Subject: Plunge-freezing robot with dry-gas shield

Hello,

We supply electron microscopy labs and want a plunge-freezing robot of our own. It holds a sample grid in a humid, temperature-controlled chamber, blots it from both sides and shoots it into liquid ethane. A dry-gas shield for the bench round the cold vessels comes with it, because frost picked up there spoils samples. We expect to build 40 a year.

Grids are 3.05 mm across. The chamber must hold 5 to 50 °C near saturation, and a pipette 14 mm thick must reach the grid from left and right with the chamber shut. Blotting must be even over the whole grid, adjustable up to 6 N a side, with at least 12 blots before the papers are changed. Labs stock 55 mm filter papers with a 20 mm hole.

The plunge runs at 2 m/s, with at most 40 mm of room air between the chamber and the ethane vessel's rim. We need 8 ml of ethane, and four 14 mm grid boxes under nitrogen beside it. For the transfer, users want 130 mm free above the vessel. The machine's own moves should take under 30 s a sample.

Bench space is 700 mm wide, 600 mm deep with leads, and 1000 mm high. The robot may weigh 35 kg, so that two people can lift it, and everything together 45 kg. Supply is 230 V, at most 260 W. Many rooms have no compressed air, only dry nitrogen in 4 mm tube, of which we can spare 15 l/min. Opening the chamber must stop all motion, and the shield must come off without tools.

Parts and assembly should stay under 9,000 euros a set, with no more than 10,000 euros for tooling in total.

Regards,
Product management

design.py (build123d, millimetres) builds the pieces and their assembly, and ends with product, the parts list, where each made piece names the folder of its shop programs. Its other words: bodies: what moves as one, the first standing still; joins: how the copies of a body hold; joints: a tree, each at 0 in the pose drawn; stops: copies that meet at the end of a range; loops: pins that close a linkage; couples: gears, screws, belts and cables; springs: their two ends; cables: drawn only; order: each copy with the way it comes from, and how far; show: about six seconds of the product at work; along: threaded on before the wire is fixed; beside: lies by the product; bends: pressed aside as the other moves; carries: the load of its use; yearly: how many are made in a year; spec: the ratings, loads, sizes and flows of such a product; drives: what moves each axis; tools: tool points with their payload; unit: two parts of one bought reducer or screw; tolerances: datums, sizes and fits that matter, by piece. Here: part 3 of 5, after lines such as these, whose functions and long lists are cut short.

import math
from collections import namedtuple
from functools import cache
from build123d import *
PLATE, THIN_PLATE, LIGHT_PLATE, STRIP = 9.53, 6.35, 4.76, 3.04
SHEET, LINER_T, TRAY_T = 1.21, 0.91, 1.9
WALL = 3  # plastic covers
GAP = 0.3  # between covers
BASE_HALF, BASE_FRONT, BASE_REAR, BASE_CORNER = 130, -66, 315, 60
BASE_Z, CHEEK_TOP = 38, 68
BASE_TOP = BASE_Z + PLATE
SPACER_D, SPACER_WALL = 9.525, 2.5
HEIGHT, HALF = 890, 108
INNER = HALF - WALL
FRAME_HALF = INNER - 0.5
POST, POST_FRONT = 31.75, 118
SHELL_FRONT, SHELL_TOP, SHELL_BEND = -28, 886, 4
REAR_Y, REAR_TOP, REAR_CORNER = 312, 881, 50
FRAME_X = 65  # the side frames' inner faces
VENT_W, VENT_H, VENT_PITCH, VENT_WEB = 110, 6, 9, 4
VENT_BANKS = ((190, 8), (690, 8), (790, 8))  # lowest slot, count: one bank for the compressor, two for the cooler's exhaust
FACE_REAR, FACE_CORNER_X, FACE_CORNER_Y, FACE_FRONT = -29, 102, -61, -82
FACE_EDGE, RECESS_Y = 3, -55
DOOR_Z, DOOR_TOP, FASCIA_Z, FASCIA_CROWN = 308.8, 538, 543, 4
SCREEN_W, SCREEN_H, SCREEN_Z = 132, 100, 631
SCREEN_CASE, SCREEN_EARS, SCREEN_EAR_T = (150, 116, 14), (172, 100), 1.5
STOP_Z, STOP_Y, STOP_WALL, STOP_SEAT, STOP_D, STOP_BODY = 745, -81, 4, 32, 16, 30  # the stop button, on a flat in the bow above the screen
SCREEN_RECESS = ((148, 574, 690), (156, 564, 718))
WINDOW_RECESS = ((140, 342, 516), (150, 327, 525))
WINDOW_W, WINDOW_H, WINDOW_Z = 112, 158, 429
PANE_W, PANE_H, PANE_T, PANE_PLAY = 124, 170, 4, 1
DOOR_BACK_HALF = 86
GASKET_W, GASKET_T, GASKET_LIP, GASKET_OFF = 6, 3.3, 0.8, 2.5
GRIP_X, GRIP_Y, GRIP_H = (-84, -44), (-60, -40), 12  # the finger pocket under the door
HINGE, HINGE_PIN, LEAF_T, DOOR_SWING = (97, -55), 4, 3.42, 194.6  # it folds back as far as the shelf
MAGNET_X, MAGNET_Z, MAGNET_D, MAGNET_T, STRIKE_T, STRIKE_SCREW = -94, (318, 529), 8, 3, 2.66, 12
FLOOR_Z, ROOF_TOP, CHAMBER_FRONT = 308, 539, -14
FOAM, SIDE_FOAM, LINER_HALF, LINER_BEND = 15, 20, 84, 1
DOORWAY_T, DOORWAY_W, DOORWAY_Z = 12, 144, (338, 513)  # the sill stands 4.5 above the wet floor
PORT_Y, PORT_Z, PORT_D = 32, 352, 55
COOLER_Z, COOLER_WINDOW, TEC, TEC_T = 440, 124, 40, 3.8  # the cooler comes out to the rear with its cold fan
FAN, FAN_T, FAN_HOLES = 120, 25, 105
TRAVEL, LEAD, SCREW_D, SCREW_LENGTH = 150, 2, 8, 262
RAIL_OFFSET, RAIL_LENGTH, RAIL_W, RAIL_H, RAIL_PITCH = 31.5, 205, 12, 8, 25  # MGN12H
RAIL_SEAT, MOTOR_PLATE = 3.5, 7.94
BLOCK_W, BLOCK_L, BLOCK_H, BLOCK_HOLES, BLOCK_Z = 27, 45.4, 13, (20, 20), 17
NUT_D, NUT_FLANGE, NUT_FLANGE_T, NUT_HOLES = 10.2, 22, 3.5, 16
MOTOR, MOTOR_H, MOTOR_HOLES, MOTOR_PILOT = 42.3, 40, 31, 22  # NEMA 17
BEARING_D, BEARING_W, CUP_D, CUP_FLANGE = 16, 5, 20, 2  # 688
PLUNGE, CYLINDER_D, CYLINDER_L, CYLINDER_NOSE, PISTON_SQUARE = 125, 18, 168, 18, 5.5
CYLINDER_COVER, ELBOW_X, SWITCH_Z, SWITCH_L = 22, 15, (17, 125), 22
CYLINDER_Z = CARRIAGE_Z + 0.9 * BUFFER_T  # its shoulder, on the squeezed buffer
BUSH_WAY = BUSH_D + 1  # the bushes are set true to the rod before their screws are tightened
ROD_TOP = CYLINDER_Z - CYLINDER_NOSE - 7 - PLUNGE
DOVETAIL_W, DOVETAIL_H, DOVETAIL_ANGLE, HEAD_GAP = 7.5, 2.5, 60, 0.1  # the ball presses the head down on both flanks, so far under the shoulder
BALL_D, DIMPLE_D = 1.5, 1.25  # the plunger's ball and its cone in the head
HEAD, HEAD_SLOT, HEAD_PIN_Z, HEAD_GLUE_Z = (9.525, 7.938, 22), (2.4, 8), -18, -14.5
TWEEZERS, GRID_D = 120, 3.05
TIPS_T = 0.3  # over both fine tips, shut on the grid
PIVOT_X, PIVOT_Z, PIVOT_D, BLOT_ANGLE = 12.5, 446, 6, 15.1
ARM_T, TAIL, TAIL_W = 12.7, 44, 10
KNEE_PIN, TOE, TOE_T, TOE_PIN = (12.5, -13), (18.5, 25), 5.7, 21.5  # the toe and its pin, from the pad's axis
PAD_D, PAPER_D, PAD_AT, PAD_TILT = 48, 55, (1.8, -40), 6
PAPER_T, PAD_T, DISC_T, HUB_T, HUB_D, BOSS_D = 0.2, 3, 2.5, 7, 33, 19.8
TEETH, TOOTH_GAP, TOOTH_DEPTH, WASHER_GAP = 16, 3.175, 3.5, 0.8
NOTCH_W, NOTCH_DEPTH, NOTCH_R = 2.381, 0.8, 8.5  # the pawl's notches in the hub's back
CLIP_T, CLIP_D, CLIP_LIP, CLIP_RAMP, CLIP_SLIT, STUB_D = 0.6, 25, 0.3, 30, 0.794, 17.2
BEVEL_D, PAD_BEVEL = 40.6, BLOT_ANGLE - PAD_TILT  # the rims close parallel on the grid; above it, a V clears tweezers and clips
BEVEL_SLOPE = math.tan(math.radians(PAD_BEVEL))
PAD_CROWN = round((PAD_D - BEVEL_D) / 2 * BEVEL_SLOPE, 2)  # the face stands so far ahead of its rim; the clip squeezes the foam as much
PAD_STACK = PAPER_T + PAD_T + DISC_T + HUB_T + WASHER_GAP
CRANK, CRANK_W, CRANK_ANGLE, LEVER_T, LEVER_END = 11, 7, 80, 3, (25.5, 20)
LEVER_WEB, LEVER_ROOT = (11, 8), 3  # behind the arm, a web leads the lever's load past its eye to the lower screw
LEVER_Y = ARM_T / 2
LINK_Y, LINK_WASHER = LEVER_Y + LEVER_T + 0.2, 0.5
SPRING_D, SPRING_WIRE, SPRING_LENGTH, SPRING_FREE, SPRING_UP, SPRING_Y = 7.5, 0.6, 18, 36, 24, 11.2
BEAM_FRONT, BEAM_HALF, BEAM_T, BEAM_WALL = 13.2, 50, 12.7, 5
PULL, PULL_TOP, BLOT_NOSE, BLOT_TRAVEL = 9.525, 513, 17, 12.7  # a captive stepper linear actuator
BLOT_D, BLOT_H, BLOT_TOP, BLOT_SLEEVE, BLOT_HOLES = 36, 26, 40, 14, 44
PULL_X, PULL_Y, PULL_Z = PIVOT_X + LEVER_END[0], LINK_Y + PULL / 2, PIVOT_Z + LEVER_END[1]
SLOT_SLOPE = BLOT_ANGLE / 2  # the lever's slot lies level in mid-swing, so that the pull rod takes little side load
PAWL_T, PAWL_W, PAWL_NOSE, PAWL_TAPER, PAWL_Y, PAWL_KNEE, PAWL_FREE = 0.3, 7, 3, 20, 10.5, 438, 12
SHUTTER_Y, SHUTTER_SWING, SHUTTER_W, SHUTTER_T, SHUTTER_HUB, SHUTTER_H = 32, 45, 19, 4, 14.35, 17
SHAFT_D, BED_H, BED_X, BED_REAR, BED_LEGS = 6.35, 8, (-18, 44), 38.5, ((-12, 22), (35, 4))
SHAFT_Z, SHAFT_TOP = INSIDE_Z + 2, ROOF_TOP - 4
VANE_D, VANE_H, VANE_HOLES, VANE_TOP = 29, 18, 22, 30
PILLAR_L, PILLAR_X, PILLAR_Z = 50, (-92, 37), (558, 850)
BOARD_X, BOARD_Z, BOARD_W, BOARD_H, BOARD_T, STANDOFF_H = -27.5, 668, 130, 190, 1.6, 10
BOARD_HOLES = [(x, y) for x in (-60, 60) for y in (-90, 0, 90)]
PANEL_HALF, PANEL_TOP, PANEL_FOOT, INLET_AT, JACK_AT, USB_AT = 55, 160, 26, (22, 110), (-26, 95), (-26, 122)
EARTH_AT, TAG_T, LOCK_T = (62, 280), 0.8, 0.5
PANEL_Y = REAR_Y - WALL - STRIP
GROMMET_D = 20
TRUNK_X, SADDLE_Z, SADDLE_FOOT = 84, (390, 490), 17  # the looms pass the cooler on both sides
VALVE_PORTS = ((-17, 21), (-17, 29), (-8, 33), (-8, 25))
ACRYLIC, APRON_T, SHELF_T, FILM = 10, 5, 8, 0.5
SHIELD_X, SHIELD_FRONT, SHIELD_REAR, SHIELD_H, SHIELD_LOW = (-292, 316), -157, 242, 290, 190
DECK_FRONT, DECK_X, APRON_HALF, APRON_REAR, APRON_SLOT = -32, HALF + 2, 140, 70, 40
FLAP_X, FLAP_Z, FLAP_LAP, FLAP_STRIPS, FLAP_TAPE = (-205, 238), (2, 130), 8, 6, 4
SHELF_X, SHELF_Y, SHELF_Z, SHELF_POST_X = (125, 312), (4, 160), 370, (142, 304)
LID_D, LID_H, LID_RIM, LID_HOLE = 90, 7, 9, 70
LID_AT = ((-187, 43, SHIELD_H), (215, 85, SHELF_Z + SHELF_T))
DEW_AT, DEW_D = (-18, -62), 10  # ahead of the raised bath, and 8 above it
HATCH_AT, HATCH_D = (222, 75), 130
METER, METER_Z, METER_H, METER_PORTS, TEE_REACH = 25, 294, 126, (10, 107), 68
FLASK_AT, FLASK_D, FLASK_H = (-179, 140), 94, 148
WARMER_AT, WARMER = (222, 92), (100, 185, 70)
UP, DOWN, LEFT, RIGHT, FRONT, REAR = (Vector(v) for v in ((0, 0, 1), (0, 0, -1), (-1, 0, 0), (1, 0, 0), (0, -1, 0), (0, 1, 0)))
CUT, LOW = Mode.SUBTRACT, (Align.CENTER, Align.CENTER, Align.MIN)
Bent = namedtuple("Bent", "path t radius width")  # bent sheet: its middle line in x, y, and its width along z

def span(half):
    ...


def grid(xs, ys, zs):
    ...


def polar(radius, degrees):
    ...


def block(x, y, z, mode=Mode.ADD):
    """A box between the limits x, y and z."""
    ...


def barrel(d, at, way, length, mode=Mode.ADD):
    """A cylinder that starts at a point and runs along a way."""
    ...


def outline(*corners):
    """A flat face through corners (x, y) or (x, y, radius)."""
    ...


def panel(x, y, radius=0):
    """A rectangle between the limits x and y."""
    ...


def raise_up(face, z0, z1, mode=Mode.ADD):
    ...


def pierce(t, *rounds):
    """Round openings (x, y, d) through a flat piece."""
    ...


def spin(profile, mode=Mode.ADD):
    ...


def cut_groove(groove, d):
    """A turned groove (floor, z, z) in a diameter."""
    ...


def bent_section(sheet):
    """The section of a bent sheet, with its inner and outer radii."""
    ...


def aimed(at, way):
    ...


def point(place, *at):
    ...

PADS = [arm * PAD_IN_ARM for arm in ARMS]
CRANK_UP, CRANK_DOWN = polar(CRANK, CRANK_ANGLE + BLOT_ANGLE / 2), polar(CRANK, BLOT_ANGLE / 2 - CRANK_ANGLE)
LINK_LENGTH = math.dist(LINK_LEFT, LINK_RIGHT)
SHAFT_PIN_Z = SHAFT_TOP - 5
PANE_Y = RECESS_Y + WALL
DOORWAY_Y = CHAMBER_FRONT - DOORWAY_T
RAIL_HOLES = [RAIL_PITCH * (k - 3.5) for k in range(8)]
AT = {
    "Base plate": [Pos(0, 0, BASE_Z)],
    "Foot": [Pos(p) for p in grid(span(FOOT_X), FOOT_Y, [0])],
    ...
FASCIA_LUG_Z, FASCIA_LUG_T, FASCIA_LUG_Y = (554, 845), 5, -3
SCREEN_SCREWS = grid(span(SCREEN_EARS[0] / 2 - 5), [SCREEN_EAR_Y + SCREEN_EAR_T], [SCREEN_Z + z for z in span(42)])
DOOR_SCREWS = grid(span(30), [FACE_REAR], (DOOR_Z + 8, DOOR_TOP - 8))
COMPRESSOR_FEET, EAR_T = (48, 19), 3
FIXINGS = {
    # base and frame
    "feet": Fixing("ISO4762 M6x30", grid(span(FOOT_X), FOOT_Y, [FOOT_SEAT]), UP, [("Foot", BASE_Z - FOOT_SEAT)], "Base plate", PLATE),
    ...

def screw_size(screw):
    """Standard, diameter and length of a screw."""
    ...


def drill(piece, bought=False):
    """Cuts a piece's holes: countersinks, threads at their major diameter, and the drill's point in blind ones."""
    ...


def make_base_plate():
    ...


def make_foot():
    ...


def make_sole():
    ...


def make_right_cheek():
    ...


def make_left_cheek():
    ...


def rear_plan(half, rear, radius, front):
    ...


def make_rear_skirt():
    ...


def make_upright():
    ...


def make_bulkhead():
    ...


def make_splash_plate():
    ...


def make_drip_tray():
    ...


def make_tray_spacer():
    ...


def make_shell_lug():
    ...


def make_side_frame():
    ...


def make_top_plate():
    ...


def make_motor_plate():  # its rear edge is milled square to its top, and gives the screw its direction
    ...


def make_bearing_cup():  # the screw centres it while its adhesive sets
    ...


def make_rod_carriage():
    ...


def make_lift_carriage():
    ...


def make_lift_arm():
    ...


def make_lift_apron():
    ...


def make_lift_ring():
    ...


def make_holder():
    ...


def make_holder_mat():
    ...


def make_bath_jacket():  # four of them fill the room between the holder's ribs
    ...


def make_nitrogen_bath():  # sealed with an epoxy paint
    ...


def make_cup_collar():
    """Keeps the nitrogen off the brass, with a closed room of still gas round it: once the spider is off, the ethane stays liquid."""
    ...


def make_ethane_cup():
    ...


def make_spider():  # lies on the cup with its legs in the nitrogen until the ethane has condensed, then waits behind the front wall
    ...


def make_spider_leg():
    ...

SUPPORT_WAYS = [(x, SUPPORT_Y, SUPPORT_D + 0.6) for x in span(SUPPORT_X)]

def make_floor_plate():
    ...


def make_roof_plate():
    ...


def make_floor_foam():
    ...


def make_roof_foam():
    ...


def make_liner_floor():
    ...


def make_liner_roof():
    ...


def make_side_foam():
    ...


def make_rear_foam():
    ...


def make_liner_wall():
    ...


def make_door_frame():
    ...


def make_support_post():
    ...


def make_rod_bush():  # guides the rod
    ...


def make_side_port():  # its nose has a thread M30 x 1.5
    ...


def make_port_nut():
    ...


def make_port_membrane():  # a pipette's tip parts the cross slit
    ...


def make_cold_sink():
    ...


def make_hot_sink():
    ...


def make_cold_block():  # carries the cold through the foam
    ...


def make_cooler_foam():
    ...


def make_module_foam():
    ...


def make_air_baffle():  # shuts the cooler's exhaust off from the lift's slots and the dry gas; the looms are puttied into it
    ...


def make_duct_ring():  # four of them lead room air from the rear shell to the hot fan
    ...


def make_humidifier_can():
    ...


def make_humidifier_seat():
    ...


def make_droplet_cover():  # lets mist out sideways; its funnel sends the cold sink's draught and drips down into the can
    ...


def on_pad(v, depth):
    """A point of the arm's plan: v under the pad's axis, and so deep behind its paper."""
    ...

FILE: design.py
def make_arm_toe():  # guards the teeth from below
    tip = PAD_STACK - TOE_T
    with BuildPart() as toe:
        raise_up(outline(on_pad(TOE[0], PAD_STACK), on_pad(TOE[0], tip), (*on_pad(TOE[1], tip), 1.5), (*on_pad(TOE[1], PAD_STACK), 1.5)), 0, ARM_T)
        drill("Arm toe")
    return toe.part


def crank_plan():
    """What lever and crank plate share: the eye on the pivot, a tail up to the spring, and the lower crank."""
    with BuildSketch() as plan:
        with Locations((0, SPRING_UP / 2)):
            SlotCenterToCenter(SPRING_UP, TAIL_W, rotation=90)
        with Locations(Vector(CRANK_DOWN) / 2):
            SlotCenterToCenter(CRANK, CRANK_W, rotation=BLOT_ANGLE / 2 - CRANK_ANGLE)
        Circle(PIVOT_D / 2 + 0.3, mode=CUT)
    return plan.sketch


def make_blot_lever():
    seat, deep = SPRING_LENGTH / 2 - PIVOT_X, LEVER_Y - SPRING_Y
    slot = Pos(*LEVER_END) * Rot(0, 0, SLOT_SLOPE) * Pos(-2.4, 0)
    with BuildPart() as lever:
        raise_up(crank_plan(), -LEVER_T, 0)
        nose = [point(slot, x, y, 0)[:2] + (radius,) for x, y, radius in ((7, -3.6, 4), (7, 4.5, 4), (-4.5, 4.5, 6))]
        raise_up(outline((3.5, 3), *nose, (3.5, 15)), -LEVER_T, 0)
        heel_x, heel_y = CRANK_DOWN[0] + CRANK_W / 2, CRANK_DOWN[1]
        raise_up(outline((3.5, heel_y), (heel_x, heel_y), LEVER_WEB, (3.5, LEVER_WEB[1])), -LEVER_T, 0)
        fillet([lever.edges().filter_by(Axis.Z).sort_by_distance(root)[0] for root in (LEVER_WEB, (TAIL_W / 2, 15))], LEVER_ROOT)
        block((-TAIL_W, seat), (SPRING_UP - 5, SPRING_UP + 6), (-LEVER_T, 0), CUT)
        block((seat, TAIL_W / 2), (SPRING_UP - 5, SPRING_UP + 5), (deep - 4.3, 0))  # the spring's seat
        barrel(5.6, (seat, SPRING_UP, deep), LEFT, 2)
        with BuildSketch():
            with Locations(slot):
                SlotCenterToCenter(5.4, 4.3)
            with Locations((12.5, 14)):
                SlotOverall(9, 1.5, rotation=25)
        extrude(amount=-LEVER_T, mode=CUT)
        barrel(7.4, (*CRANK_UP, -LEVER_T), UP, LINK_WASHER, CUT)  # a washer takes the link screw's shoulder
        drill("Blot lever")
    return lever.part


def make_crank_plate():
    seat, deep = SPRING_LENGTH / 2 - PIVOT_X, SPRING_Y - LEVER_Y
    with BuildPart() as plate:
        raise_up(crank_plan(), 0, LEVER_T)
        block((-TAIL_W, seat), (SPRING_UP - 5, SPRING_UP + 6), (0, LEVER_T), CUT)
        block((seat, TAIL_W / 2), (SPRING_UP - 5, SPRING_UP + 5), (0, deep + 4.3))
        barrel(5.6, (seat, SPRING_UP, deep), LEFT, 2)
        barrel(7.4, (*CRANK_DOWN, LEVER_T), DOWN, LINK_WASHER, CUT)
        drill("Crank plate")
    return plate.part


def make_mirror_link():  # pinned below one pivot and above the other, so that the arms move alike
    with BuildPart() as link:
        with BuildSketch():
            with Locations((LINK_LENGTH / 2, 0)):
                Rectangle(LINK_LENGTH, 4)
            with Locations((0, 0), (LINK_LENGTH, 0)):
                Circle(4)
        extrude(amount=LEVER_T)
        drill("Mirror link")
    return link.part


def make_blot_spring():  # keeps the play of link and lever on one side
    with BuildPart() as spring:
        Cylinder(SPRING_D / 2, SPRING_LENGTH, align=LOW)
        Hole(SPRING_D / 2 - SPRING_WIRE)
    return spring.part


DISC_Z, HUB_Z, HUB_BACK = PAPER_T + PAD_T, PAPER_T + PAD_T + DISC_T, PAD_STACK - WASHER_GAP
LAND_Z = DISC_Z - PAD_CROWN
DISC_PROFILE = [(8, -CLIP_T), (STUB_D, -CLIP_T, 0.3), (STUB_D, LAND_Z), (BEVEL_D, LAND_Z), (PAD_D, DISC_Z), (PAD_D, HUB_Z),
                (HUB_D, HUB_Z), (HUB_D, HUB_BACK), (4.1, HUB_BACK), (4.1, PAD_STACK - 10), (8, PAD_STACK - 10)]
CLIP_GROOVE, LIP_D, CLIP_BORE, CLIP_TOP = (STUB_D - 1, LAND_Z - 1.5, LAND_Z), STUB_D - 2 * CLIP_LIP, STUB_D + 0.2, LAND_Z - 0.1
RAMP_RUN = 1 / math.tan(math.radians(CLIP_RAMP))  # the lip's front ramp bears on the groove's edge
CLIP_PROFILE = [(CLIP_BORE, -CLIP_T), (CLIP_D, -CLIP_T), (CLIP_D, 0), (BOSS_D, 0), (BOSS_D, CLIP_TOP, 0.3), (CLIP_BORE, CLIP_TOP),
                (LIP_D, CLIP_TOP - (CLIP_LIP + 0.1) * RAMP_RUN), (LIP_D, CLIP_GROOVE[1] + CLIP_LIP * RAMP_RUN),
                (CLIP_BORE, CLIP_GROOVE[1] - 0.1 * RAMP_RUN)]


def make_pad_disc():
    with BuildPart() as disc:
        spin(DISC_PROFILE)
        cut_groove(CLIP_GROOVE, STUB_D)
        with BuildSketch(Plane.XY.offset(HUB_Z)):
            with PolarLocations(HUB_D / 2, TEETH):
                SlotOverall(2 * TOOTH_DEPTH, TOOTH_GAP)
        extrude(amount=HUB_T, mode=CUT)
        with BuildSketch(Plane.XY.offset(HUB_BACK)):
            with PolarLocations(HUB_D / 2, TEETH):
                SlotCenterToCenter(HUB_D - 2 * NOTCH_R, NOTCH_W)
        extrude(amount=-NOTCH_DEPTH, mode=CUT)
    return disc.part


def pad_layer(d, t):
    """The profile of a sheet on the pad: sunk under the clip, highest where the bevel starts."""
    face = [(BOSS_D + 0.2, 0), (CLIP_D, 0), (BEVEL_D, -PAD_CROWN), (d, (d - PAD_D) / 2 * BEVEL_SLOPE)]
    return [*face, *((across, z + t) for across, z in face[::-1])]


def pad_foam_blank():
    with BuildPart() as blank:
        Cylinder(PAD_D / 2, PAD_T, align=LOW)
        Hole(BOSS_D / 2 + 0.1)
    return blank.part


def make_pad_foam():  # self-adhesive: it is cut flat, and follows the disc's bevel when it is stuck on
    with BuildPart() as foam:
        spin(pad_layer(PAD_D, PAD_T))
    return foam.part


def make_blot_paper():  # flat as sold; it is drawn as the clip and the other paper press it on the foam
    with BuildPart() as paper:
        spin(pad_layer(PAPER_D, PAPER_T))
    return paper.part


def make_clip_ring():  # slit, with a ramp on both sides of its lip: it goes on and off by hand
    with BuildPart() as ring:
        spin(CLIP_PROFILE)
        block((0, CLIP_D), span(CLIP_SLIT / 2), (-CLIP_T, DISC_Z), CUT)
    return ring.part


PAWL_TIP = point(PADS[0], 0, 2.7, HUB_BACK - NOTCH_DEPTH + PAWL_T / 2)  # at the lower wall of a notch
PAWL = Bent([(PAWL_T / 2, BEAM_T / 2), (PAWL_T / 2, PAWL_KNEE - PIVOT_Z), (PAWL_TIP[0] - BEAM_HALF, PAWL_TIP[2] - PIVOT_Z)], PAWL_T, 1.5, PAWL_W)


def make_index_pawl():  # the opening pad bends it outward, so that its tip runs 6 downward and takes one notch (pitch 4.2) along
    knee, tip = map(Vector, PAWL.path[1:])
    blade = Plane(tip + UP * PAWL_W / 2, x_dir=knee - tip, z_dir=(knee - tip).cross(UP))
    with BuildPart() as pawl:
        raise_up(bent_section(PAWL), 0, PAWL.width)
        for side in (-1, 1):
            nose, edge = side * PAWL_NOSE / 2, side * PAWL_W / 2
            extrude(blade * outline((0, nose), (PAWL_TAPER, edge), (PAWL_TAPER, 2 * edge), (-1, 2 * edge), (-1, nose)), amount=1, both=True, mode=CUT)
        drill("Index pawl")
    return pawl.part


def make_pull_rod():
    with BuildPart() as rod:
        block(span(PULL / 2), span(PULL / 2), (-4, PULL_TOP - PULL_Z))
        drill("Pull rod")
    return rod.part


def make_shutter_bed():
    with BuildPart() as bed:
        raise_up(panel(BED_X, (CHAMBER_FRONT + GAP, BED_REAR), 2), 0, BED_H)
        for x, y in BED_LEGS:
            barrel(10.4, (x, y, 0), DOWN, FOAM + LINER_T)
        pierce(BED_H, (0, 0, BUSH_WAY), SUPPORT_WAYS[1])
        barrel(SHAFT_D + 0.4, (0, SHUTTER_Y, 1.2), UP, BED_H, CUT)
        drill("Shutter bed")
    return bed.part


def shutter_plan():
    w, hub = SHUTTER_W / 2, SHUTTER_HUB / 2
    return outline((-hub, hub, 2), (-hub, -hub), (-w, -SHUTTER_Y - w, 7), (w, -SHUTTER_Y - w, 7), (hub, -hub), (hub, hub, 2))


def make_shutter():
    hub = SHUTTER_HUB / 2
    with BuildPart() as shutter:
        raise_up(shutter_plan(), 0, SHUTTER_T)
        raise_up(outline((-hub, hub, 2), (-hub, -hub), (hub, -hub), (hub, hub, 2)), 0, SHUTTER_H)
        drill("Shutter")
    return shutter.part


def make_shutter_shaft():
    with BuildPart() as shaft:
        Cylinder(SHAFT_D / 2, SHAFT_TOP - SHAFT_Z, align=LOW)
        drill("Shutter shaft")
    return shaft.part


# ---------------------------------------------------------------- covers and door
SHELL_X = HALF - WALL / 2
FRONT_SHELL = Bent([(-SHELL_X, FLOOR_Z), (-SHELL_X, SHELL_TOP - WALL / 2), (SHELL_X, SHELL_TOP - WALL / 2), (SHELL_X, FLOOR_Z)], WALL, SHELL_BEND,
                   POST_FRONT - 1 - SHELL_FRONT)
REAR_SHELL = Bent([(-SHELL_X, POST_FRONT), (-SHELL_X, REAR_Y - WALL / 2), (SHELL_X, REAR_Y - WALL / 2), (SHELL_X, POST_FRONT)], WALL,
                  REAR_CORNER - WALL, REAR_TOP - CHEEK_TOP)


def make_front_shell():
    with BuildPart() as shell:
        raise_up(bent_section(FRONT_SHELL), 0, FRONT_SHELL.width)
        barrel(PORT_D + 0.8, (-HALF, PORT_Z, POST_FRONT - 1 - PORT_Y), RIGHT, 2 * HALF, CUT)
        drill("Front shell")
    return shell.part


def make_rear_shell():
    outlets = [(low + k * VENT_PITCH, VENT_W) for low, count in VENT_BANKS for k in range(count)]
    intake = [(COOLER_Z + k * VENT_PITCH, round(2 * math.sqrt((VENT_W / 2)**2 - (k * VENT_PITCH)**2))) for k in range(-5, 6)]
    with BuildPart() as shell:
        raise_up(bent_section(REAR_SHELL), 0, REAR_SHELL.width)
        with BuildSketch(Plane.XZ.offset(-REAR_Y)):  # vents and the connectors' window
            for z, width in outlets + intake:
                count = math.ceil(width / 40)
                with Locations((0, z - CHEEK_TOP)), GridLocations((width + VENT_WEB) / count, 0, count, 1):
                    SlotOverall((width + VENT_WEB) / count - VENT_WEB, VENT_H)
            with Locations((0, INLET_AT[1] - CHEEK_TOP)):
                RectangleRounded(2 * PANEL_HALF - 12, 66, 4)
        extrude(amount=WALL, mode=CUT)
        drill("Rear shell")
    return shell.part


def make_rear_cap():
    with BuildPart() as cap:
        raise_up(rear_plan(INNER - 0.1, REAR_Y - WALL - 0.1, REAR_CORNER - WALL, POST_FRONT), 0, WALL)
        drill("Rear cap")
    return cap.part


def face_plan(wall=0):
    """The bowed plan of fascia and door, or with a wall that of the room inside."""
    rear, corner = (HALF - wall, FACE_REAR), (FACE_CORNER_X - 0.9 * wall, FACE_CORNER_Y + 0.8 * wall)
    with BuildSketch() as plan:
        with BuildLine():
            Polyline((-corner[0], corner[1]), (-rear[0], rear[1]), rear, corner)
            ThreePointArc(corner, (0, FACE_FRONT + wall), (-corner[0], corner[1]))
        make_face()
        fillet(plan.vertices().group_by(Axis.Y)[0], FACE_EDGE + 1.5 - wall)
    return plan.sketch


def recess(rows, z0, wall=0):
    """A recess that widens toward the front, or with a wall the box round it."""
    sections = [Plane.XZ.offset(-y) * panel(span(w / 2 + wall), (low - z0 - wall, top - z0 + wall), 4 + wall)
                for (w, low, top), y in zip(rows, (RECESS_Y + wall, FACE_FRONT - 0.5))]
    return Solid.make_loft([s.wire() for s in sections], ruled=True)


def face_body(height, crown, wall=0):
    """The solid that fascia and door are cut from: bowed, its top crowned, its edges rounded."""
    with BuildPart() as body:
        raise_up(face_plan(wall), wall, height - wall + 2 * bool(crown))
        if crown:
            radius = HALF**2 / (2 * crown)
            barrel(2 * (radius - wall), (0, 0, height - radius), FRONT, 100, Mode.INTERSECT)
        if not wall:
            rim = body.edges().filter_by(lambda e: e.bounding_box().size.Z < 9 and e.center().Y < FACE_REAR - 1)
            fillet(rim, FACE_EDGE)
    return body.part


def make_fascia():
    z0, frame = FASCIA_Z, FRAME_X + PLATE
    with BuildPart() as room:
        add(face_body(HEIGHT - z0, FASCIA_CROWN, WALL))
        add(recess(SCREEN_RECESS, z0, WALL), mode=CUT)
        for x, y, z in SCREEN_SCREWS:
            barrel(7.5, (x, y - SCREEN_EAR_T, z - z0), FRONT, 50, CUT)
        barrel(STOP_SEAT, (0, FACE_FRONT, STOP_Z - z0), REAR, STOP_Y + STOP_WALL - FACE_FRONT, CUT)  # a flat for the stop button's nut
        for side in (-1, 1):
            for z in FASCIA_LUG_Z:
                block((side * frame, side * (frame + FASCIA_LUG_T)), (FACE_FRONT, 0), (z - z0 - 8, z - z0 + 8), CUT)
    with BuildPart() as fascia:
        add(face_body(HEIGHT - z0, FASCIA_CROWN))
        add(recess(SCREEN_RECESS, z0), mode=CUT)
        add(room.part, mode=CUT)
        block(span(SCREEN_W / 2), (RECESS_Y - 1, PANE_Y), [SCREEN_Z - z0 + z for z in span(SCREEN_H / 2)], CUT)
        barrel(STOP_SEAT, (0, STOP_Y, STOP_Z - z0), FRONT, 9, CUT)
        barrel(STOP_D + 0.4, (0, STOP_Y - 1, STOP_Z - z0), REAR, STOP_WALL + 2, CUT)
        for side in (-1, 1):  # lugs that reach the side frames
            for z in FASCIA_LUG_Z:
                block((side * frame, side * (frame + FASCIA_LUG_T)), (FACE_REAR, FASCIA_LUG_Y + 8), (z - z0 - 8, z - z0 + 8))
        drill("Fascia")
    return fascia.part


def pane_well(wall=0):
    """The well from the pane to the door's back, which keeps the chamber's air out of the hollow door, or with a wall its outside."""
    more = PANE_PLAY + wall
    return panel(span(PANE_W / 2 + more), [WINDOW_Z + z for z in span(PANE_H / 2 + more)], 1 + more)


def make_door():
    z0, height, back = DOOR_Z, DOOR_TOP - DOOR_Z, FACE_REAR - WALL
    hx, hy = HINGE
    with BuildPart() as room:
        add(face_body(height, 0, WALL))
        add(recess(WINDOW_RECESS, z0, WALL), mode=CUT)
        for x, _, z in DOOR_SCREWS:  # bosses, rear wall and solid corners
            block((x - 4, x + 4), (FACE_FRONT, back), (z - z0 - 6, z - z0 + 6), CUT)
        extrude(Plane.XZ.offset(-back) * Pos(0, -z0) * pane_well(WALL), amount=back - PANE_Y, dir=FRONT, mode=CUT)
        raise_up(panel((GRIP_X[0] - WALL, GRIP_X[1] + WALL), (GRIP_Y[0] - WALL, GRIP_Y[1] + WALL)), 0, GRIP_H + WALL, CUT)
        for side in (-1, 1):
            edge = (side * (DOOR_BACK_HALF + GAP), side * HALF)
            block(edge, (back, 0), (0, height), CUT)
            for z in (0, height - 24):
                block(edge, (FACE_FRONT, 0), (z, z + 24), CUT)
    with BuildPart() as door:
        add(face_body(height, 0))
        add(recess(WINDOW_RECESS, z0), mode=CUT)
        add(room.part, mode=CUT)
        extrude(Plane.XZ.offset(-back) * Pos(0, -z0) * pane_well(), amount=back - PANE_Y, dir=FRONT, mode=CUT)
        raise_up(panel(GRIP_X, GRIP_Y, 4), 0, GRIP_H, CUT)
        extrude(Plane.XZ.offset(-PANE_Y) * panel(span(WINDOW_W / 2), [WINDOW_Z - z0 + z for z in span(WINDOW_H / 2)], 3), amount=WALL + 1, dir=FRONT,
                mode=CUT)
        raise_up(outline((HALF - 6, FACE_REAR + 1), (HALF + 1, FACE_REAR - 6), (HALF + 1, FACE_REAR + 1)), 0, height,
                 CUT)  # swings past the shell
        for z, way in ((0, UP), (height, DOWN)):  # hinge pins
            barrel(HINGE_PIN + 0.3, (hx, hy, z), way, 12, CUT)
        for z in MAGNET_Z:
            barrel(MAGNET_D + 0.4, (MAGNET_X, DOORWAY_Y - STRIKE_T, z - z0), FRONT, MAGNET_T, CUT)
        drill("Door")
    return door.part


def make_door_back():
    with BuildPart() as back:
        block(span(DOOR_BACK_HALF), (DOOR_Z + WALL + GAP, DOOR_TOP - WALL - GAP), (0, WALL))
        raise_up(pane_well(), 0, WALL, CUT)
        drill("Door back")
    return back.part


def make_door_gasket():  # a thin lip on a foot, 4 high when free: the shut door bends it back with about 5 N
    def rim(out):
        more = GASKET_OFF + out
        return panel(span(DOORWAY_W / 2 + more), (DOORWAY_Z[0] - more, DOORWAY_Z[1] + more), 3 + more)

    foot = GASKET_T - GASKET_LIP
    with BuildPart() as gasket:
        for out, width, mode in ((GASKET_LIP, GASKET_W, Mode.ADD), (0, 0, CUT)):
            raise_up(rim(width), foot, GASKET_T, mode)
            add(Solid.make_loft([rim(out + 4).wire(), (Pos(0, 0, foot) * rim(out)).wire()], ruled=True), mode=mode)
    return gasket.part


def make_hinge_leaf():
    edge, tail = FRAME_HALF - HINGE[0], 20 - HINGE[1]
    with BuildPart() as leaf:
        raise_up(outline((-8, -5, 4), (4.5, -5, 4), (edge, 20, 20), (edge, tail, 3), (-14.5, tail, 3), (-14.5, 20, 20)), 0, LEAF_T)
        drill("Hinge leaf")
    return leaf.part


def make_strike():  # each magnet lands on one, and holds with about 11 N
    with BuildPart() as strike:
        raise_up(panel(span(6), (-STRIKE_SCREW - 6, 6), 3), 0, STRIKE_T)
        drill("Strike")
    return strike.part


# ---------------------------------------------------------------- carriers of the electrics
def make_tray_pillar():
    with BuildPart() as pillar:
        Cylinder(SPACER_D / 2, PILLAR_L, align=LOW)
        drill("Tray pillar")
    return pillar.part


def make_board_tray():
    with BuildPart() as tray:
        raise_up(panel((PILLAR_X[0] - 7, PILLAR_X[1] + 7), (PILLAR_Z[0] - 7, PILLAR_Z[1] + 7), 5), 0, TRAY_T)
        drill("Board tray")
    return tray.part


def make_control_board():
    with BuildPart() as board:
        Box(BOARD_W, BOARD_H, BOARD_T, align=LOW)
        pierce(BOARD_T, *[(x, y, 3.2) for x, y in BOARD_HOLES])
    return board.part


CONNECTOR_PANEL = Bent([(REAR_Y - WALL - PANEL_FOOT, BASE_TOP + STRIP / 2), (PANEL_Y + STRIP / 2, BASE_TOP + STRIP / 2),
                        (PANEL_Y + STRIP / 2, PANEL_TOP)], STRIP, 4, 2 * PANEL_HALF)


def make_connector_panel():
    x, z = INLET_AT
    with BuildPart() as plate:
        raise_up(bent_section(CONNECTOR_PANEL), 0, CONNECTOR_PANEL.width)
        block((PANEL_Y - 1, REAR_Y), (z - 24, z + 24), (x + PANEL_HALF - 14, x + PANEL_HALF + 14), CUT)  # for an IEC 60320 C14 inlet
        drill("Connector panel")
    return plate.part


# ---------------------------------------------------------------- shield
SHIELD_IN = (SHIELD_X[0] + ACRYLIC, SHIELD_X[1] - ACRYLIC)
SLOPE_LENGTH = math.hypot(DECK_FRONT - SHIELD_FRONT, SHIELD_H - SHIELD_LOW)


def make_shield_side():
    with BuildPart() as side:
        raise_up(outline((SHIELD_FRONT, 0), (SHIELD_REAR, 0), (SHIELD_REAR, SHIELD_H), (DECK_FRONT, SHIELD_H), (SHIELD_FRONT, SHIELD_LOW)), 0,
                 ACRYLIC)
    return side.part


def make_shield_front():
    with BuildPart() as front:
        block(SHIELD_IN, (0, SHIELD_LOW), (0, ACRYLIC))
        raise_up(panel((FLAP_X[0] + FLAP_LAP, FLAP_X[1] - FLAP_LAP), (-9, FLAP_Z[1] - FLAP_LAP), 3), 0, ACRYLIC,
                 CUT)  # for the hands, behind the flap
    return front.part


def shield_rear(side):
    outer, cheek, step = SHIELD_IN[side > 0], side * (BASE_HALF + 2), 102
    with BuildPart() as rear:
        raise_up(outline((outer, 0), (outer, SHIELD_H), (side * DECK_X, SHIELD_H), (side * DECK_X, step), (cheek, step - 22), (cheek, 0)), 0, ACRYLIC)
        raise_up(panel((0, cheek + side * 30), (-9, 22), 4), 0, ACRYLIC, CUT)  # for the leads
    return rear.part


def make_shield_rear_left():
    return shield_rear(-1)


def make_shield_rear_right():
    return shield_rear(1)


def make_left_deck():
    with BuildPart() as deck:
        block((SHIELD_IN[0], -DECK_X), (DECK_FRONT, SHIELD_REAR - ACRYLIC), (0, ACRYLIC))
        pierce(ACRYLIC, (*LID_AT[0][:2], LID_HOLE))
        drill("Left deck")
    return deck.part


def make_right_deck():
    with BuildPart() as deck:
        block((DECK_X, SHIELD_IN[1]), (DECK_FRONT, SHIELD_REAR - ACRYLIC), (0, ACRYLIC))
        pierce(ACRYLIC, (*HATCH_AT, HATCH_D))
    return deck.part


def make_deck_apron():
    with BuildPart() as apron:
        block(span(APRON_HALF), (DECK_FRONT, APRON_REAR), (0, APRON_T))
        raise_up(panel((DEW_AT[0] + 10, DEW_AT[0] + 50), (DEW_AT[1] + DEW_D / 2, 0), 3), 0, APRON_T)  # carries the dew probe
        with BuildSketch():  # open to the rear, so that the shield slides on past the rod
            with Locations((0, APRON_REAR)):
                SlotCenterToCenter(2 * APRON_REAR, APRON_SLOT, rotation=90)
        extrude(amount=APRON_T, mode=CUT)
    return apron.part


def make_shelf_post():
    with BuildPart() as post:
        block(SHELF_Y, (SHIELD_H, SHELF_Z), (0, SHELF_T))
        raise_up(panel((SHELF_Y[0] + 24, SHELF_Y[1] - 24), (SHIELD_H + 12, SHELF_Z - 12), 8), 0, SHELF_T, CUT)
        drill("Shelf post")
    return post.part


def make_shelf():
    with BuildPart() as shelf:
        block(SHELF_X, SHELF_Y, (0, SHELF_T))
        pierce(SHELF_T, (*LID_AT[1][:2], LID_HOLE))
        drill("Shelf")
    return shelf.part


def make_front_flap():
    width = FLAP_X[1] - FLAP_X[0]
    with BuildPart() as flap:
        block(FLAP_X, FLAP_Z, (0, FILM))
        for k in range(1, FLAP_STRIPS):
            x = FLAP_X[0] + k * width / FLAP_STRIPS
            block((x - 0.6, x + 0.6), (0, FLAP_Z[1] - 2 * FLAP_LAP), (0, FILM), CUT)
    return flap.part


def edge_tape(x, y):
    with BuildPart() as tape:
        Box(x, y, FILM, align=LOW)
    return tape.part


def make_front_tape():
    return edge_tape(SHIELD_IN[1] - SHIELD_IN[0], ACRYLIC)


def make_corner_tape():
    return edge_tape(ACRYLIC, SHIELD_LOW)


def make_flap_tape():
    return edge_tape(FLAP_X[1] - FLAP_X[0], FLAP_TAPE)


def make_slope_tape():
    return edge_tape(ACRYLIC, SLOPE_LENGTH)


LID_PROFILE = [(5, -2), (LID_HOLE - 1, -2, 0.5), (LID_HOLE - 1, 0), (LID_D, 0), (LID_D, LID_H, 0.8), (LID_D - 2 * LID_RIM, LID_H),
               (LID_D - 2 * LID_RIM - 5, LID_H - 2.5), (5, LID_H - 2.5)]


def make_gas_lid():  # tapped M5 for its elbow
    with BuildPart() as lid:
        spin(LID_PROFILE)
        drill("Gas lid")
    return lid.part


# ---------------------------------------------------------------- standard parts
CAP_HEAD = {2: 3.8, 3: 5.5, 4: 7, 5: 8.5, 6: 10, 8: 13}
CAP_KEY, FLAT_KEY = {2: 1.5, 3: 2.5, 4: 3, 5: 4, 6: 5, 8: 6}, {3: 2, 4: 2.5, 5: 3}


@cache
def make_screw(screw):
    """Origin where the head bears, the shank toward -z."""
    standard, d, length = screw_size(screw)
    tip, key = [(0, -length), (d, -length, 0.12 * d)], FLAT_KEY.get(d, 2)
    if standard == "ISO4762":
        top, key, head = d, CAP_KEY[d], [(d, 0), (CAP_HEAD[d], 0), (CAP_HEAD[d], d, 0.08 * d)]
    elif standard == "ISO7380":
        top, head = 0.55 * d, [(d, 0), (1.9 * d, 0), (1.9 * d, 0.08 * d), (1.65 * d, 0.28 * d), (1.25 * d, 0.45 * d), (0.8 * d, 0.55 * d)]
    elif standard == "ISO10642":
        top, head = 0, [(d, -0.62 * d), (2.24 * d, 0)]
    elif standard == "TAPPING":
        tip = [(0, -length), (0.2 * d, -length), (d, 0.8 * d - length)]
        top, head = 0.83 * d, [(d, 0), (1.9 * d, 0), (1.9 * d, 0.45 * d), (1.25 * d, 0.83 * d)]
    else:
        shoulder = float(standard.removeprefix("SHOULDER"))
        top, head = shoulder + 2.5, [(d, 0), (3.98, 0), (3.98, shoulder), (6.5, shoulder), (6.5, shoulder + 2.5, 0.3)]
    with BuildPart() as part:
        spin([*tip, *head, (0, top)])
        with BuildSketch(Plane.XY.offset(top)):
            if standard == "TAPPING":
                Rectangle(d, 0.2 * d)
                Rectangle(0.2 * d, d)
            else:
                RegularPolygon(key / 2, 6, major_radius=False)
        extrude(amount=-0.4 * d, mode=CUT)
    return part.part


def turned_part(*profile):
    with BuildPart() as part:
        spin(profile)
    return part.part


def make_pin(d, length):
    return turned_part((0, 0), (d, 0, d / 10), (d, length, d / 10), (0, length))


def make_ring(bore, outside, height):
    return turned_part((bore, 0), (outside, 0), (outside, height), (bore, height))


def make_magnet(d, height):
    return turned_part((0, 0), (d, 0, 0.2), (d, height, 0.2), (0, height))


def make_nut(d, across):
    with BuildPart() as nut:
        raise_up(hexagon(across), 0, d / 2)
        Hole(d / 2)
    return nut.part


def make_o_ring(bore, cord):
    with BuildPart() as ring:
        Torus((bore + cord) / 2, cord / 2)
    return ring.part


def make_grommet(wall, bore):
    return turned_part((bore, 2), (GROMMET_D + 4, 2, 0.8), (GROMMET_D + 4, 0), (GROMMET_D, 0), (GROMMET_D, -wall), (GROMMET_D + 2, -wall),
                       (GROMMET_D, -wall - 2), (bore, -wall - 2))


def make_cable_saddle():
    with BuildPart() as saddle:
        block(span(11.5), (0, 24), span(5))
        block((-SADDLE_FOOT - 4.5, 0), (0, 2), span(5))
        block(span(10), (0, 22), span(5), CUT)
        drill("Cable saddle")
    return saddle.part


# ---------------------------------------------------------------- bought drives
def make_rail():
    with BuildPart() as rail:
        block((0, RAIL_H), span(RAIL_W / 2), span(RAIL_LENGTH / 2))
        for side in (-1, 1):
            block((4.5, 6.5), (side * (RAIL_W / 2 - 1), side * RAIL_W), span(RAIL_LENGTH), CUT)  # ball track
            stop = side * (TRAVEL + BLOCK_L) / 2
            block((RAIL_H, RAIL_H + 3), span(3), (stop, stop + side * 3))
        for z in RAIL_HOLES:
            barrel(3.5, (0, 0, z), RIGHT, RAIL_H, CUT)
            barrel(6, (RAIL_SEAT, 0, z), RIGHT, RAIL_H, CUT)
    return rail.part


def make_rail_block():
    with BuildPart() as runner:
        block((3, BLOCK_H), span(BLOCK_W / 2), span(BLOCK_L / 2))
        block((0, RAIL_H + 0.05), span(RAIL_W / 2 + 0.05), span(BLOCK_L), CUT)
        for side in (-1, 1):
            block((4.55, 6.45), (side * (RAIL_W / 2 - 0.95), side * (RAIL_W / 2 + 1)), span(BLOCK_L / 2))
        drill("Rail block", True)
    return runner.part


def make_stepper():
    with BuildPart() as motor:
        Box(MOTOR, MOTOR, MOTOR_H, align=LOW)
        chamfer(motor.edges().filter_by(Axis.Z), 3.5)
        barrel(MOTOR_PILOT, (0, 0, 0), DOWN, 2)
        block(span(8), (MOTOR / 2, MOTOR / 2 + 6), (MOTOR_H - 11, MOTOR_H - 2))  # keyed socket
        barrel(SCREW_D + 0.1, (0, 0, -2), UP, 9, CUT)
        barrel(25.1, (0, 0, 6), UP, 28, CUT)
        drill("Stepper", True)
    return motor.part


def make_lead_screw():
    return turned_part((0, -SCREW_LENGTH), (SCREW_D, -SCREW_LENGTH, 0.5), (SCREW_D, 6.05), (25, 6.05), (25, 33.95), (0, 33.95))


def make_lead_nut():
    with BuildPart() as nut:
        spin([(SCREW_D + 0.1, -10), (NUT_D, -10, 0.3), (NUT_D, 0), (NUT_FLANGE, 0), (NUT_FLANGE, NUT_FLANGE_T), (SCREW_D + 0.1, NUT_FLANGE_T)])
        drill("Lead nut")
    return nut.part


def make_home_switch():
    with BuildPart() as switch:
        block((0, 7), span(4), span(12))
        drill("Home switch")
    return switch.part


def make_reed_switch():
    with BuildPart() as switch:
        block(span(11), span(4), (0, 6))
        drill("Reed switch")
    return switch.part


def make_plunge_cylinder():
    with BuildPart() as cylinder:
        spin([(0, -CYLINDER_NOSE), (16, -CYLINDER_NOSE, 0.8), (16, 0), (14, 0), (14, CYLINDER_L - 20), (CYLINDER_D, CYLINDER_L - 20),
              (CYLINDER_D, CYLINDER_L, 1), (0, CYLINDER_L)])
        block(span(CYLINDER_COVER / 2), span(CYLINDER_COVER / 2), (0, 16))
        for z in (9, CYLINDER_L - 12):  # push-in elbows
            barrel(8, (0, 0, z), RIGHT, ELBOW_X + 4)
            barrel(7, (ELBOW_X, 0, z), REAR, 12)
        for z in SWITCH_Z:  # a reed switch on a band at each end
            block(span(3), (-12, -6.5), (z, z + SWITCH_L))
            barrel(15, (0, 0, z + 8), UP, 6)
        barrel(12, (0, 0, 14), UP, PLUNGE + 10, CUT)
        block(span(PISTON_SQUARE / 2 + 0.05), span(PISTON_SQUARE / 2 + 0.05), (-CYLINDER_NOSE, 15), CUT)
    return cylinder.part


def hexagon(across):
    return outline(*[polar(across / math.sqrt(3), 60 * k) for k in range(6)])

def make_plunge_piston():
    length = CYLINDER_Z + 14 - ROD_TOP
    with BuildPart() as piston:
        block(span(PISTON_SQUARE / 2), span(PISTON_SQUARE / 2), (5, length))
        barrel(11.9, (0, 0, length), UP, 10)
        barrel(6, (0, 0, 5), DOWN, 16)
    return piston.part


def make_blot_motor():  # its home switch sits in the cap
    with BuildPart() as motor:
        with BuildSketch():
            SlotCenterToCenter(BLOT_HOLES, 9, rotation=90)
        extrude(amount=EAR_T)
        spin([(0, -BLOT_NOSE), (BLOT_SLEEVE, -BLOT_NOSE, 0.8), (BLOT_SLEEVE, 0), (BLOT_D, 0), (BLOT_D, BLOT_H, 1), (16, BLOT_H), (16, BLOT_TOP, 1),
              (0, BLOT_TOP)])
        barrel(6.1, (0, 0, -BLOT_NOSE), UP, BLOT_NOSE + 15, CUT)
        barrel(10, (0, 0, 21), DOWN, BLOT_TRAVEL + 6, CUT)
        drill("Blot motor")
    return motor.part


def make_blot_spindle():
    length = ROOF_TOP + 15 - PULL_TOP
    return turned_part((0, -8), (4, -8), (4, 4), (6, 4), (6, length), (9.9, length), (9.9, length + 6), (0, length + 6))


def make_vane_actuator():
    with BuildPart() as case:
        spin([(4.1, 0), (VANE_D, 0, 0.5), (VANE_D, VANE_H, 0.5), (0, VANE_H), (0, 14), (14, 14), (14, 4), (4.1, 4)])
        for x in span(5):
            barrel(7, (x, 10, 9), REAR, 14)
        barrel(14, (0, 0, VANE_H), UP, VANE_TOP - VANE_H)  # the end switches
        drill("Vane actuator")
    return case.part


def make_vane_rotor():
    with BuildPart() as rotor:
        spin([(0, -14), (3.96, -14, 0.3), (3.96, 4.05), (13.9, 4.05), (13.9, 13.95), (0, 13.95)])
        barrel(2, (-3, 0, SHAFT_PIN_Z - ROOF_TOP), RIGHT, 6, CUT)
    return rotor.part


def make_valve_block():
    with BuildPart() as valves:
        block(span(22), (0, EAR_T), span(34))
        block((-22, -2), (0, 42), span(22))
        for z in (-14, 0, 14):
            block((-2, 22), (0, 34), (z - 5, z + 5))
        for x, y in VALVE_PORTS:
            barrel(7, (x, y, 22), UP, 8)
        barrel(7, (-12, 42, 0), REAR, 8)
        drill("Valve block")
    return valves.part


def make_air_tank():
    with BuildPart() as tank:
        barrel(40, (0, 22, -58), UP, 116)
        fillet(tank.edges().filter_by(GeomType.CIRCLE), 12)
        block((-8, 21), (0, EAR_T), span(74))
        barrel(9, (0, 22, -66), UP, 132)
        drill("Air tank")
    return tank.part


def make_compressor():
    with BuildPart() as pump:
        block(span(COMPRESSOR_FEET[0] + 6), span(COMPRESSOR_FEET[1] + 6), (0, EAR_T))
        barrel(42, (-40, 0, 23), RIGHT, 45)
        block((2, 40), span(20), (0, 76))
        barrel(7, (30, 0, 76), UP, 10)
        drill("Compressor")
    return pump.part


# ---------------------------------------------------------------- the screen
def make_touch_screen():
    w, h, t = SCREEN_CASE
    with BuildPart() as screen:
        block(span(w / 2), (0, t), span(h / 2))
        block(span(SCREEN_EARS[0] / 2), (t - SCREEN_EAR_T, t), span(SCREEN_EARS[1] / 2))
        drill("Touch screen")
    return screen.part


def make_stop_button():
    return turned_part((0, -STOP_BODY), (14, -STOP_BODY), (14, -16), (STOP_D, -16), (STOP_D, 0), (24, 0), (24, 4), (18, 4), (18, 8), (29, 8),
                       (29, 16, 2), (0, 16))


def boxed_unit(name, size):
    with BuildPart() as unit:
        block(span(size[0] / 2), (0, size[1]), span(size[2] / 2))
        block(span(size[0] / 2 - 8), (size[1] - 12, size[1]), (-size[2] / 2, 12 - size[2] / 2), CUT)  # terminals
        drill(name, True)
    return unit.part


def make_fan():
    with BuildPart() as fan:
        raise_up(panel(span(FAN / 2), span(FAN / 2), 4), 0, FAN_T)
        Hole(FAN / 2 - 2)
        Cylinder(21, FAN_T - 2, align=LOW)
        with PolarLocations(FAN / 4, 4, start_angle=45):
            Box(FAN / 2, 3, 2, align=LOW)
        with PolarLocations(37, 7):
            with Locations(Pos(0, 0, 13) * Rot(40, 0, 0)):
                Box(37, 24, 1.2)
        drill("Fan")
    return fan.part


def make_slab(x, y, z):
    with BuildPart() as slab:
        block(x, y, z)
    return slab.part


def make_climate_probe():
    return turned_part((0, -62), (10, -62, 1.5), (10, -12), (12, -12), (12, 0), (17, 0), (17, 6), (8, 6), (8, 14), (0, 14))


def make_mist_maker():
    return turned_part((8, -26), (12, -26, 0.6), (12, 0), (32, 0), (32, 14, 1), (20, 14), (20, 12), (0, 12), (0, -16), (8, -16))


def make_mist_plug():
    return turned_part((0, -58), (7, -58), (11.5, -50), (11.5, -26), (8, -26), (8, -17), (0, -17))


def make_mains_inlet():
    with BuildPart() as inlet:
        block(span(13.7), (-34, 0), span(23.7))
        block(span(23), (0, EAR_T), span(29))
        block(span(12), (-12, EAR_T), (-21, -5), CUT)
        block(span(9), (0, EAR_T + 3), (9, 21))  # rocker
        block(span(11), (0, EAR_T + 1), (-3, 6))  # fuse drawer
        for x, z in ((-7, -11), (7, -11), (0, -15)):
            block((x - 1, x + 1), (-12, 0), (z - 2, z + 2))
        drill("Mains inlet")
    return inlet.part


def make_pedal_jack():
    return turned_part((0, -13), (6.5, -13), (6.5, -8), (8, -8), (8, 0), (10, 0), (10, 2), (5.6, 2), (5.6, -7), (0, -7))


def make_usb_socket():
    with BuildPart() as socket:
        spin([(0, -18), (16, -18), (16, 0), (20, 0), (20, 2), (0, 2)])
        block(span(6.2), span(2.5), (-7, 2), CUT)
    return socket.part


def make_earth_tag():
    with BuildPart() as tag:
        Cylinder(4.5, TAG_T, align=LOW)
        block(span(2), (-14, 0), (0, TAG_T))
        block(span(2), (-16, -8), (0, 4))
        drill("Earth tag")
    return tag.part


# ---------------------------------------------------------------- bought tools and gas parts
def make_pane():
    return make_slab(span(PANE_W / 2), (0, PANE_T), span(PANE_H / 2))


HEEL, CLAMP_Z, RIB_Z, RIB_PITCH, RIBS = HEAD_SLOT[1] - HEAD[2] - 0.2, (-65, -53), -70, 2, 9


def make_tweezers():
    """Two legs, shut on the grid by the slide."""
    t, w, tip, fine = HEAD_SLOT[0] / 2 - 0.05, HEAD[1] / 2, -TWEEZERS, TIPS_T / 2
    with BuildPart() as tweezers:
        extrude(Plane.XZ * outline((-t, HEEL), (t, HEEL), (t, -30), (2, CLAMP_Z[1]), (2, CLAMP_Z[0]), (fine, tip), (0.02, tip), (0.02, tip + 3),
                                   (0.9, CLAMP_Z[0]), (0, -32),
                                   (-0.9, CLAMP_Z[0]), (-0.02, tip + 3), (-0.02, tip), (-fine, tip), (-2, CLAMP_Z[0]), (-2, CLAMP_Z[1]), (-t, -30)),
                amount=w, both=True)
        for side in (-1, 1):
            extrude(Plane.YZ * outline((side * w, -88), (side * 1.6, -94), (side * 0.3, tip), (side * 2 * w, tip), (side * 2 * w, -88)), amount=3,
                    both=True, mode=CUT)
            for z in (RIB_Z - k * RIB_PITCH for k in range(RIBS)):  # the fingers' grip
                face = 2 - (2 - fine) * (CLAMP_Z[0] - z) / (CLAMP_Z[0] - tip)
                block((side * (face - 0.3), side * 3), span(2 * w), (z - 0.4, z + 0.4), CUT)
        barrel(2, (-2, 0, HEAD_PIN_Z), RIGHT, 4, CUT)
    return tweezers.part


def make_slide_clamp():
    with BuildPart() as clamp:
        raise_up(panel(span(HEAD[0] / 2), span(5.3), 3), *CLAMP_Z)
        fillet(clamp.edges().filter_by(Plane.XY), 1.2)
        block(span(2), span(HEAD[1] / 2), CLAMP_Z, CUT)
    return clamp.part


def make_ball_plunger():  # drawn seated: its ball is pushed 0.1 in, and bears on the cone of the head's dimple
    with BuildPart() as plunger:
        Cylinder(1.5, 7, align=LOW)
        with Locations((0, 0, BALL_D / math.sqrt(2) - DIMPLE_D / 2 - HEAD_GAP)):
            Sphere(BALL_D / 2)
    return plunger.part


def make_elbow():
    with BuildPart() as elbow:
        barrel(5, (0, 0, 0), DOWN, 4.5)
        raise_up(hexagon(10), 0, 5)
        barrel(9, (0, 0, 5), UP, 12)
        with Locations((0, 0, 17)):
            Sphere(5.2)
        barrel(10, (0, 0, 17), REAR, 15)
        barrel(4, (0, 15, 17), FRONT, 8, CUT)
    return elbow.part


def make_flowmeter():
    with BuildPart() as meter:
        block(span(METER / 2), (0, METER), (0, METER_H))
        chamfer(meter.edges().filter_by(Axis.Z).group_by(Axis.Y)[0], 2)
        barrel(6, (0, 7, 34), UP, METER_H - 34, CUT)  # the float's tube
        barrel(11, (0, 8, METER_H - 2), UP, 3.5)  # its plug
        for k in range(11):
            block((3, 9), (0, 0.3), (38 + 7 * k, 38.6 + 7 * k), CUT)
        barrel(8, (0, 0, 20), REAR, 10, CUT)
        for z in METER_PORTS:
            barrel(5, (0, METER, z), FRONT, 6, CUT)
        drill("Flowmeter", True)
    return meter.part


def make_flowmeter_knob():
    with BuildPart() as knob:
        barrel(22, (0, 0, 20), FRONT, 22)
        fillet(knob.edges().sort_by(Axis.Y)[0], 2)
        for w, h in ((7, 2), (2, 7)):
            block(span(w), (-22, -21), (20 - h, 20 + h), CUT)
        barrel(8, (0, 0, 20), REAR, 10)
    return knob.part


def make_meter_fitting():
    return turned_part((2.5, -4), (5, -4), (5, 0), (10, 0), (10, 14, 1), (4, 14), (4, 2), (2.5, 2))


def make_gas_tee():
    with BuildPart() as tee:
        barrel(4, (0, 2, 0), REAR, TEE_REACH - 6)
        barrel(10, (0, TEE_REACH, -9), UP, 18)
        barrel(8, (0, TEE_REACH, 0), FRONT, 12)
        barrel(4, (0, TEE_REACH, -9), UP, 18, CUT)
    return tee.part


def make_dew_probe():
    return turned_part((0, -8), (5, -8), (DEW_D, 0), (DEW_D, 60, 2), (0, 60))


def make_flask():
    d = FLASK_D
    return turned_part((0, 0), (d - 6, 0, 2), (d - 6, 52), (d, 56), (d, 72), (d - 1.5, 73), (d, 74), (d, 98), (d - 5, 104), (d - 16, 108),
                       (d - 16, 130), (d - 26, 130), (d - 20, 90), (d - 20, 10), (0, 10))


def make_flask_lid():
    d = FLASK_D
    return turned_part((d - 16, 110), (d - 6, 110), (d - 6, 116), (d - 8, 118), (d - 13, FLASK_H - 3), (d - 20, FLASK_H), (0, FLASK_H), (0, 130),
                       (d - 16, 130))


def warmer_top(inset):
    return panel(span(WARMER[0] / 2 - inset), span(WARMER[1] / 2 - inset), 14 - inset)


def make_warmer():
    with BuildPart() as case:
        raise_up(warmer_top(0), 0, WARMER[2])
        raise_up(warmer_top(4), WARMER[2] - 5, WARMER[2], CUT)
    return case.part


def make_warmer_plate():
    with BuildPart() as plate:
        raise_up(warmer_top(4), WARMER[2] - 5, WARMER[2] - 1)
        for at in grid(span(WARMER[0] / 2 - 13), span(WARMER[1] / 2 - 13), [WARMER[2] - 1]):  # screw heads
            barrel(4.5, at, UP, 0.8)
    return plate.part


def make_box_pen():
    return turned_part((0, -130), (6, -130), (7, -70), (12, -58), (12, 0, 2), (0, 0))


def make_box_pen_tip():
    return make_slab(span(6), span(5), (-142, -130))


def make_warmer_adapter():
    with BuildPart() as adapter:
        raise_up(panel(span(45), span(20), 5), 0, 28)
    return adapter.part


def make_pedal():
    with BuildPart() as pedal:
        extrude(Plane.YZ * outline((-48, 0), (48, 0), (48, 16, 3), (-48, 28, 5)), amount=33, both=True)
    return pedal.part


def copies(name, piece):
    return [at * piece for at in AT[name]]


def screws(screw):
    return [aimed(seat, -f.way) * make_screw(screw) for f in FIXINGS.values() if f.screw == screw for seat in f.seats]


if __name__ == "__main__":
    assembly = Compound(children=[
        *copies("Base plate", make_base_plate()),  # Base plate
        *copies("Foot", make_foot()),  # Foot
        *copies("Sole", make_sole()),  # Sole
        *copies("Right cheek", make_right_cheek()),  # Right cheek
        *copies("Left cheek", make_left_cheek()),  # Left cheek
        *copies("Rear skirt", make_rear_skirt()),  # Rear skirt
        *copies("Upright", make_upright()),  # Upright
        *copies("Bulkhead", make_bulkhead()),  # Bulkhead
        *copies("Splash plate", make_splash_plate()),  # Splash plate
        *copies("Drip tray", make_drip_tray()),  # Drip tray
        *copies("Tray spacer", make_tray_spacer()),  # Tray spacer
        *copies("Shell lug", make_shell_lug()),  # Shell lug
        *copies("Side frame", make_side_frame()),  # Side frame
        *copies("Top plate", make_top_plate()),  # Top plate
        *copies("Frame dowel", make_pin(4, 14)),  # Frame dowel
        *copies("Rail", make_rail()),  # Rail
        *copies("Rail block", make_rail_block()),  # Rail block
        *copies("Home switch", make_home_switch()),  # Home switch
        *copies("Motor plate", make_motor_plate()),  # Motor plate
        *copies("Stepper", make_stepper()),  # Stepper
        *copies("Lead screw", make_lead_screw()),  # Lead screw
        *copies("Lead nut", make_lead_nut()),  # Lead nut
        *copies("Bearing cup", make_bearing_cup()),  # Bearing cup
        *copies("Bearing outer", make_ring(10.6, BEARING_D, BEARING_W)),  # Bearing outer
        *copies("Bearing inner", make_ring(SCREW_D, 10.55, BEARING_W)),  # Bearing inner
        *copies("Rod carriage", make_rod_carriage()),  # Rod carriage
        *copies("Lift carriage", make_lift_carriage()),  # Lift carriage
        *copies("Lift arm", make_lift_arm()),  # Lift arm
        *copies("Lift apron", make_lift_apron()),  # Lift apron
        *copies("Lift ring", make_lift_ring()),  # Lift ring
        *copies("Reed switch", make_reed_switch()),  # Reed switch
        *copies("Holder", make_holder()),  # Holder
        *copies("Holder magnet", make_magnet(10, 3)),  # Holder magnet
        *copies("Holder mat", make_holder_mat()),  # Holder mat
        *copies("Bath jacket", make_bath_jacket()),  # Bath jacket
        *copies("Nitrogen bath", make_nitrogen_bath()),  # Nitrogen bath
        *copies("Cup collar", make_cup_collar()),  # Cup collar
        *copies("Ethane cup", make_ethane_cup()),  # Ethane cup
        *copies("Spider", make_spider()),  # Spider
        *copies("Spider leg", make_spider_leg()),  # Spider leg
        *copies("Floor plate", make_floor_plate()),  # Floor plate
        *copies("Roof plate", make_roof_plate()),  # Roof plate
        *copies("Rod bush", make_rod_bush()),  # Rod bush
        *copies("Floor foam", make_floor_foam()),  # Floor foam
        *copies("Roof foam", make_roof_foam()),  # Roof foam
        *copies("Side foam", make_side_foam()),  # Side foam
        *copies("Rear foam", make_rear_foam()),  # Rear foam
        *copies("Liner floor", make_liner_floor()),  # Liner floor
        *copies("Liner wall", make_liner_wall()),  # Liner wall
        *copies("Liner roof", make_liner_roof()),  # Liner roof
        *copies("Door frame", make_door_frame()),  # Door frame
        *copies("Support post", make_support_post()),  # Support post
        *copies("Side port", make_side_port()),  # Side port
        *copies("Port nut", make_port_nut()),  # Port nut
        *copies("Port membrane", make_port_membrane()),  # Port membrane
        *copies("Cold sink", make_cold_sink()),  # Cold sink
        *copies("Hot sink", make_hot_sink()),  # Hot sink
        *copies("Cold block", make_cold_block()),  # Cold block
        *copies("Module foam", make_module_foam()),  # Module foam
        *copies("Cooler foam", make_cooler_foam()),  # Cooler foam
        *copies("Cut-out", make_slab((-3.5, 0), (0, 7.5), span(10))),  # Cut-out
        *copies("Peltier module", make_slab(span(TEC / 2), span(TEC / 2), (0, TEC_T))),  # Peltier module
        *copies("Fan", make_fan()),  # Fan
        *copies("Duct ring", make_duct_ring()),  # Duct ring
        *copies("Air baffle", make_air_baffle()),  # Air baffle
        *copies("Chamber light", make_slab(span(50), span(5), (-6, 0))),  # Chamber light
        *copies("Climate probe", make_climate_probe()),  # Climate probe
        *copies("Humidifier seat", make_humidifier_seat()),  # Humidifier seat
        *copies("Droplet cover", make_droplet_cover()),  # Droplet cover
        *copies("Humidifier can", make_humidifier_can()),  # Humidifier can
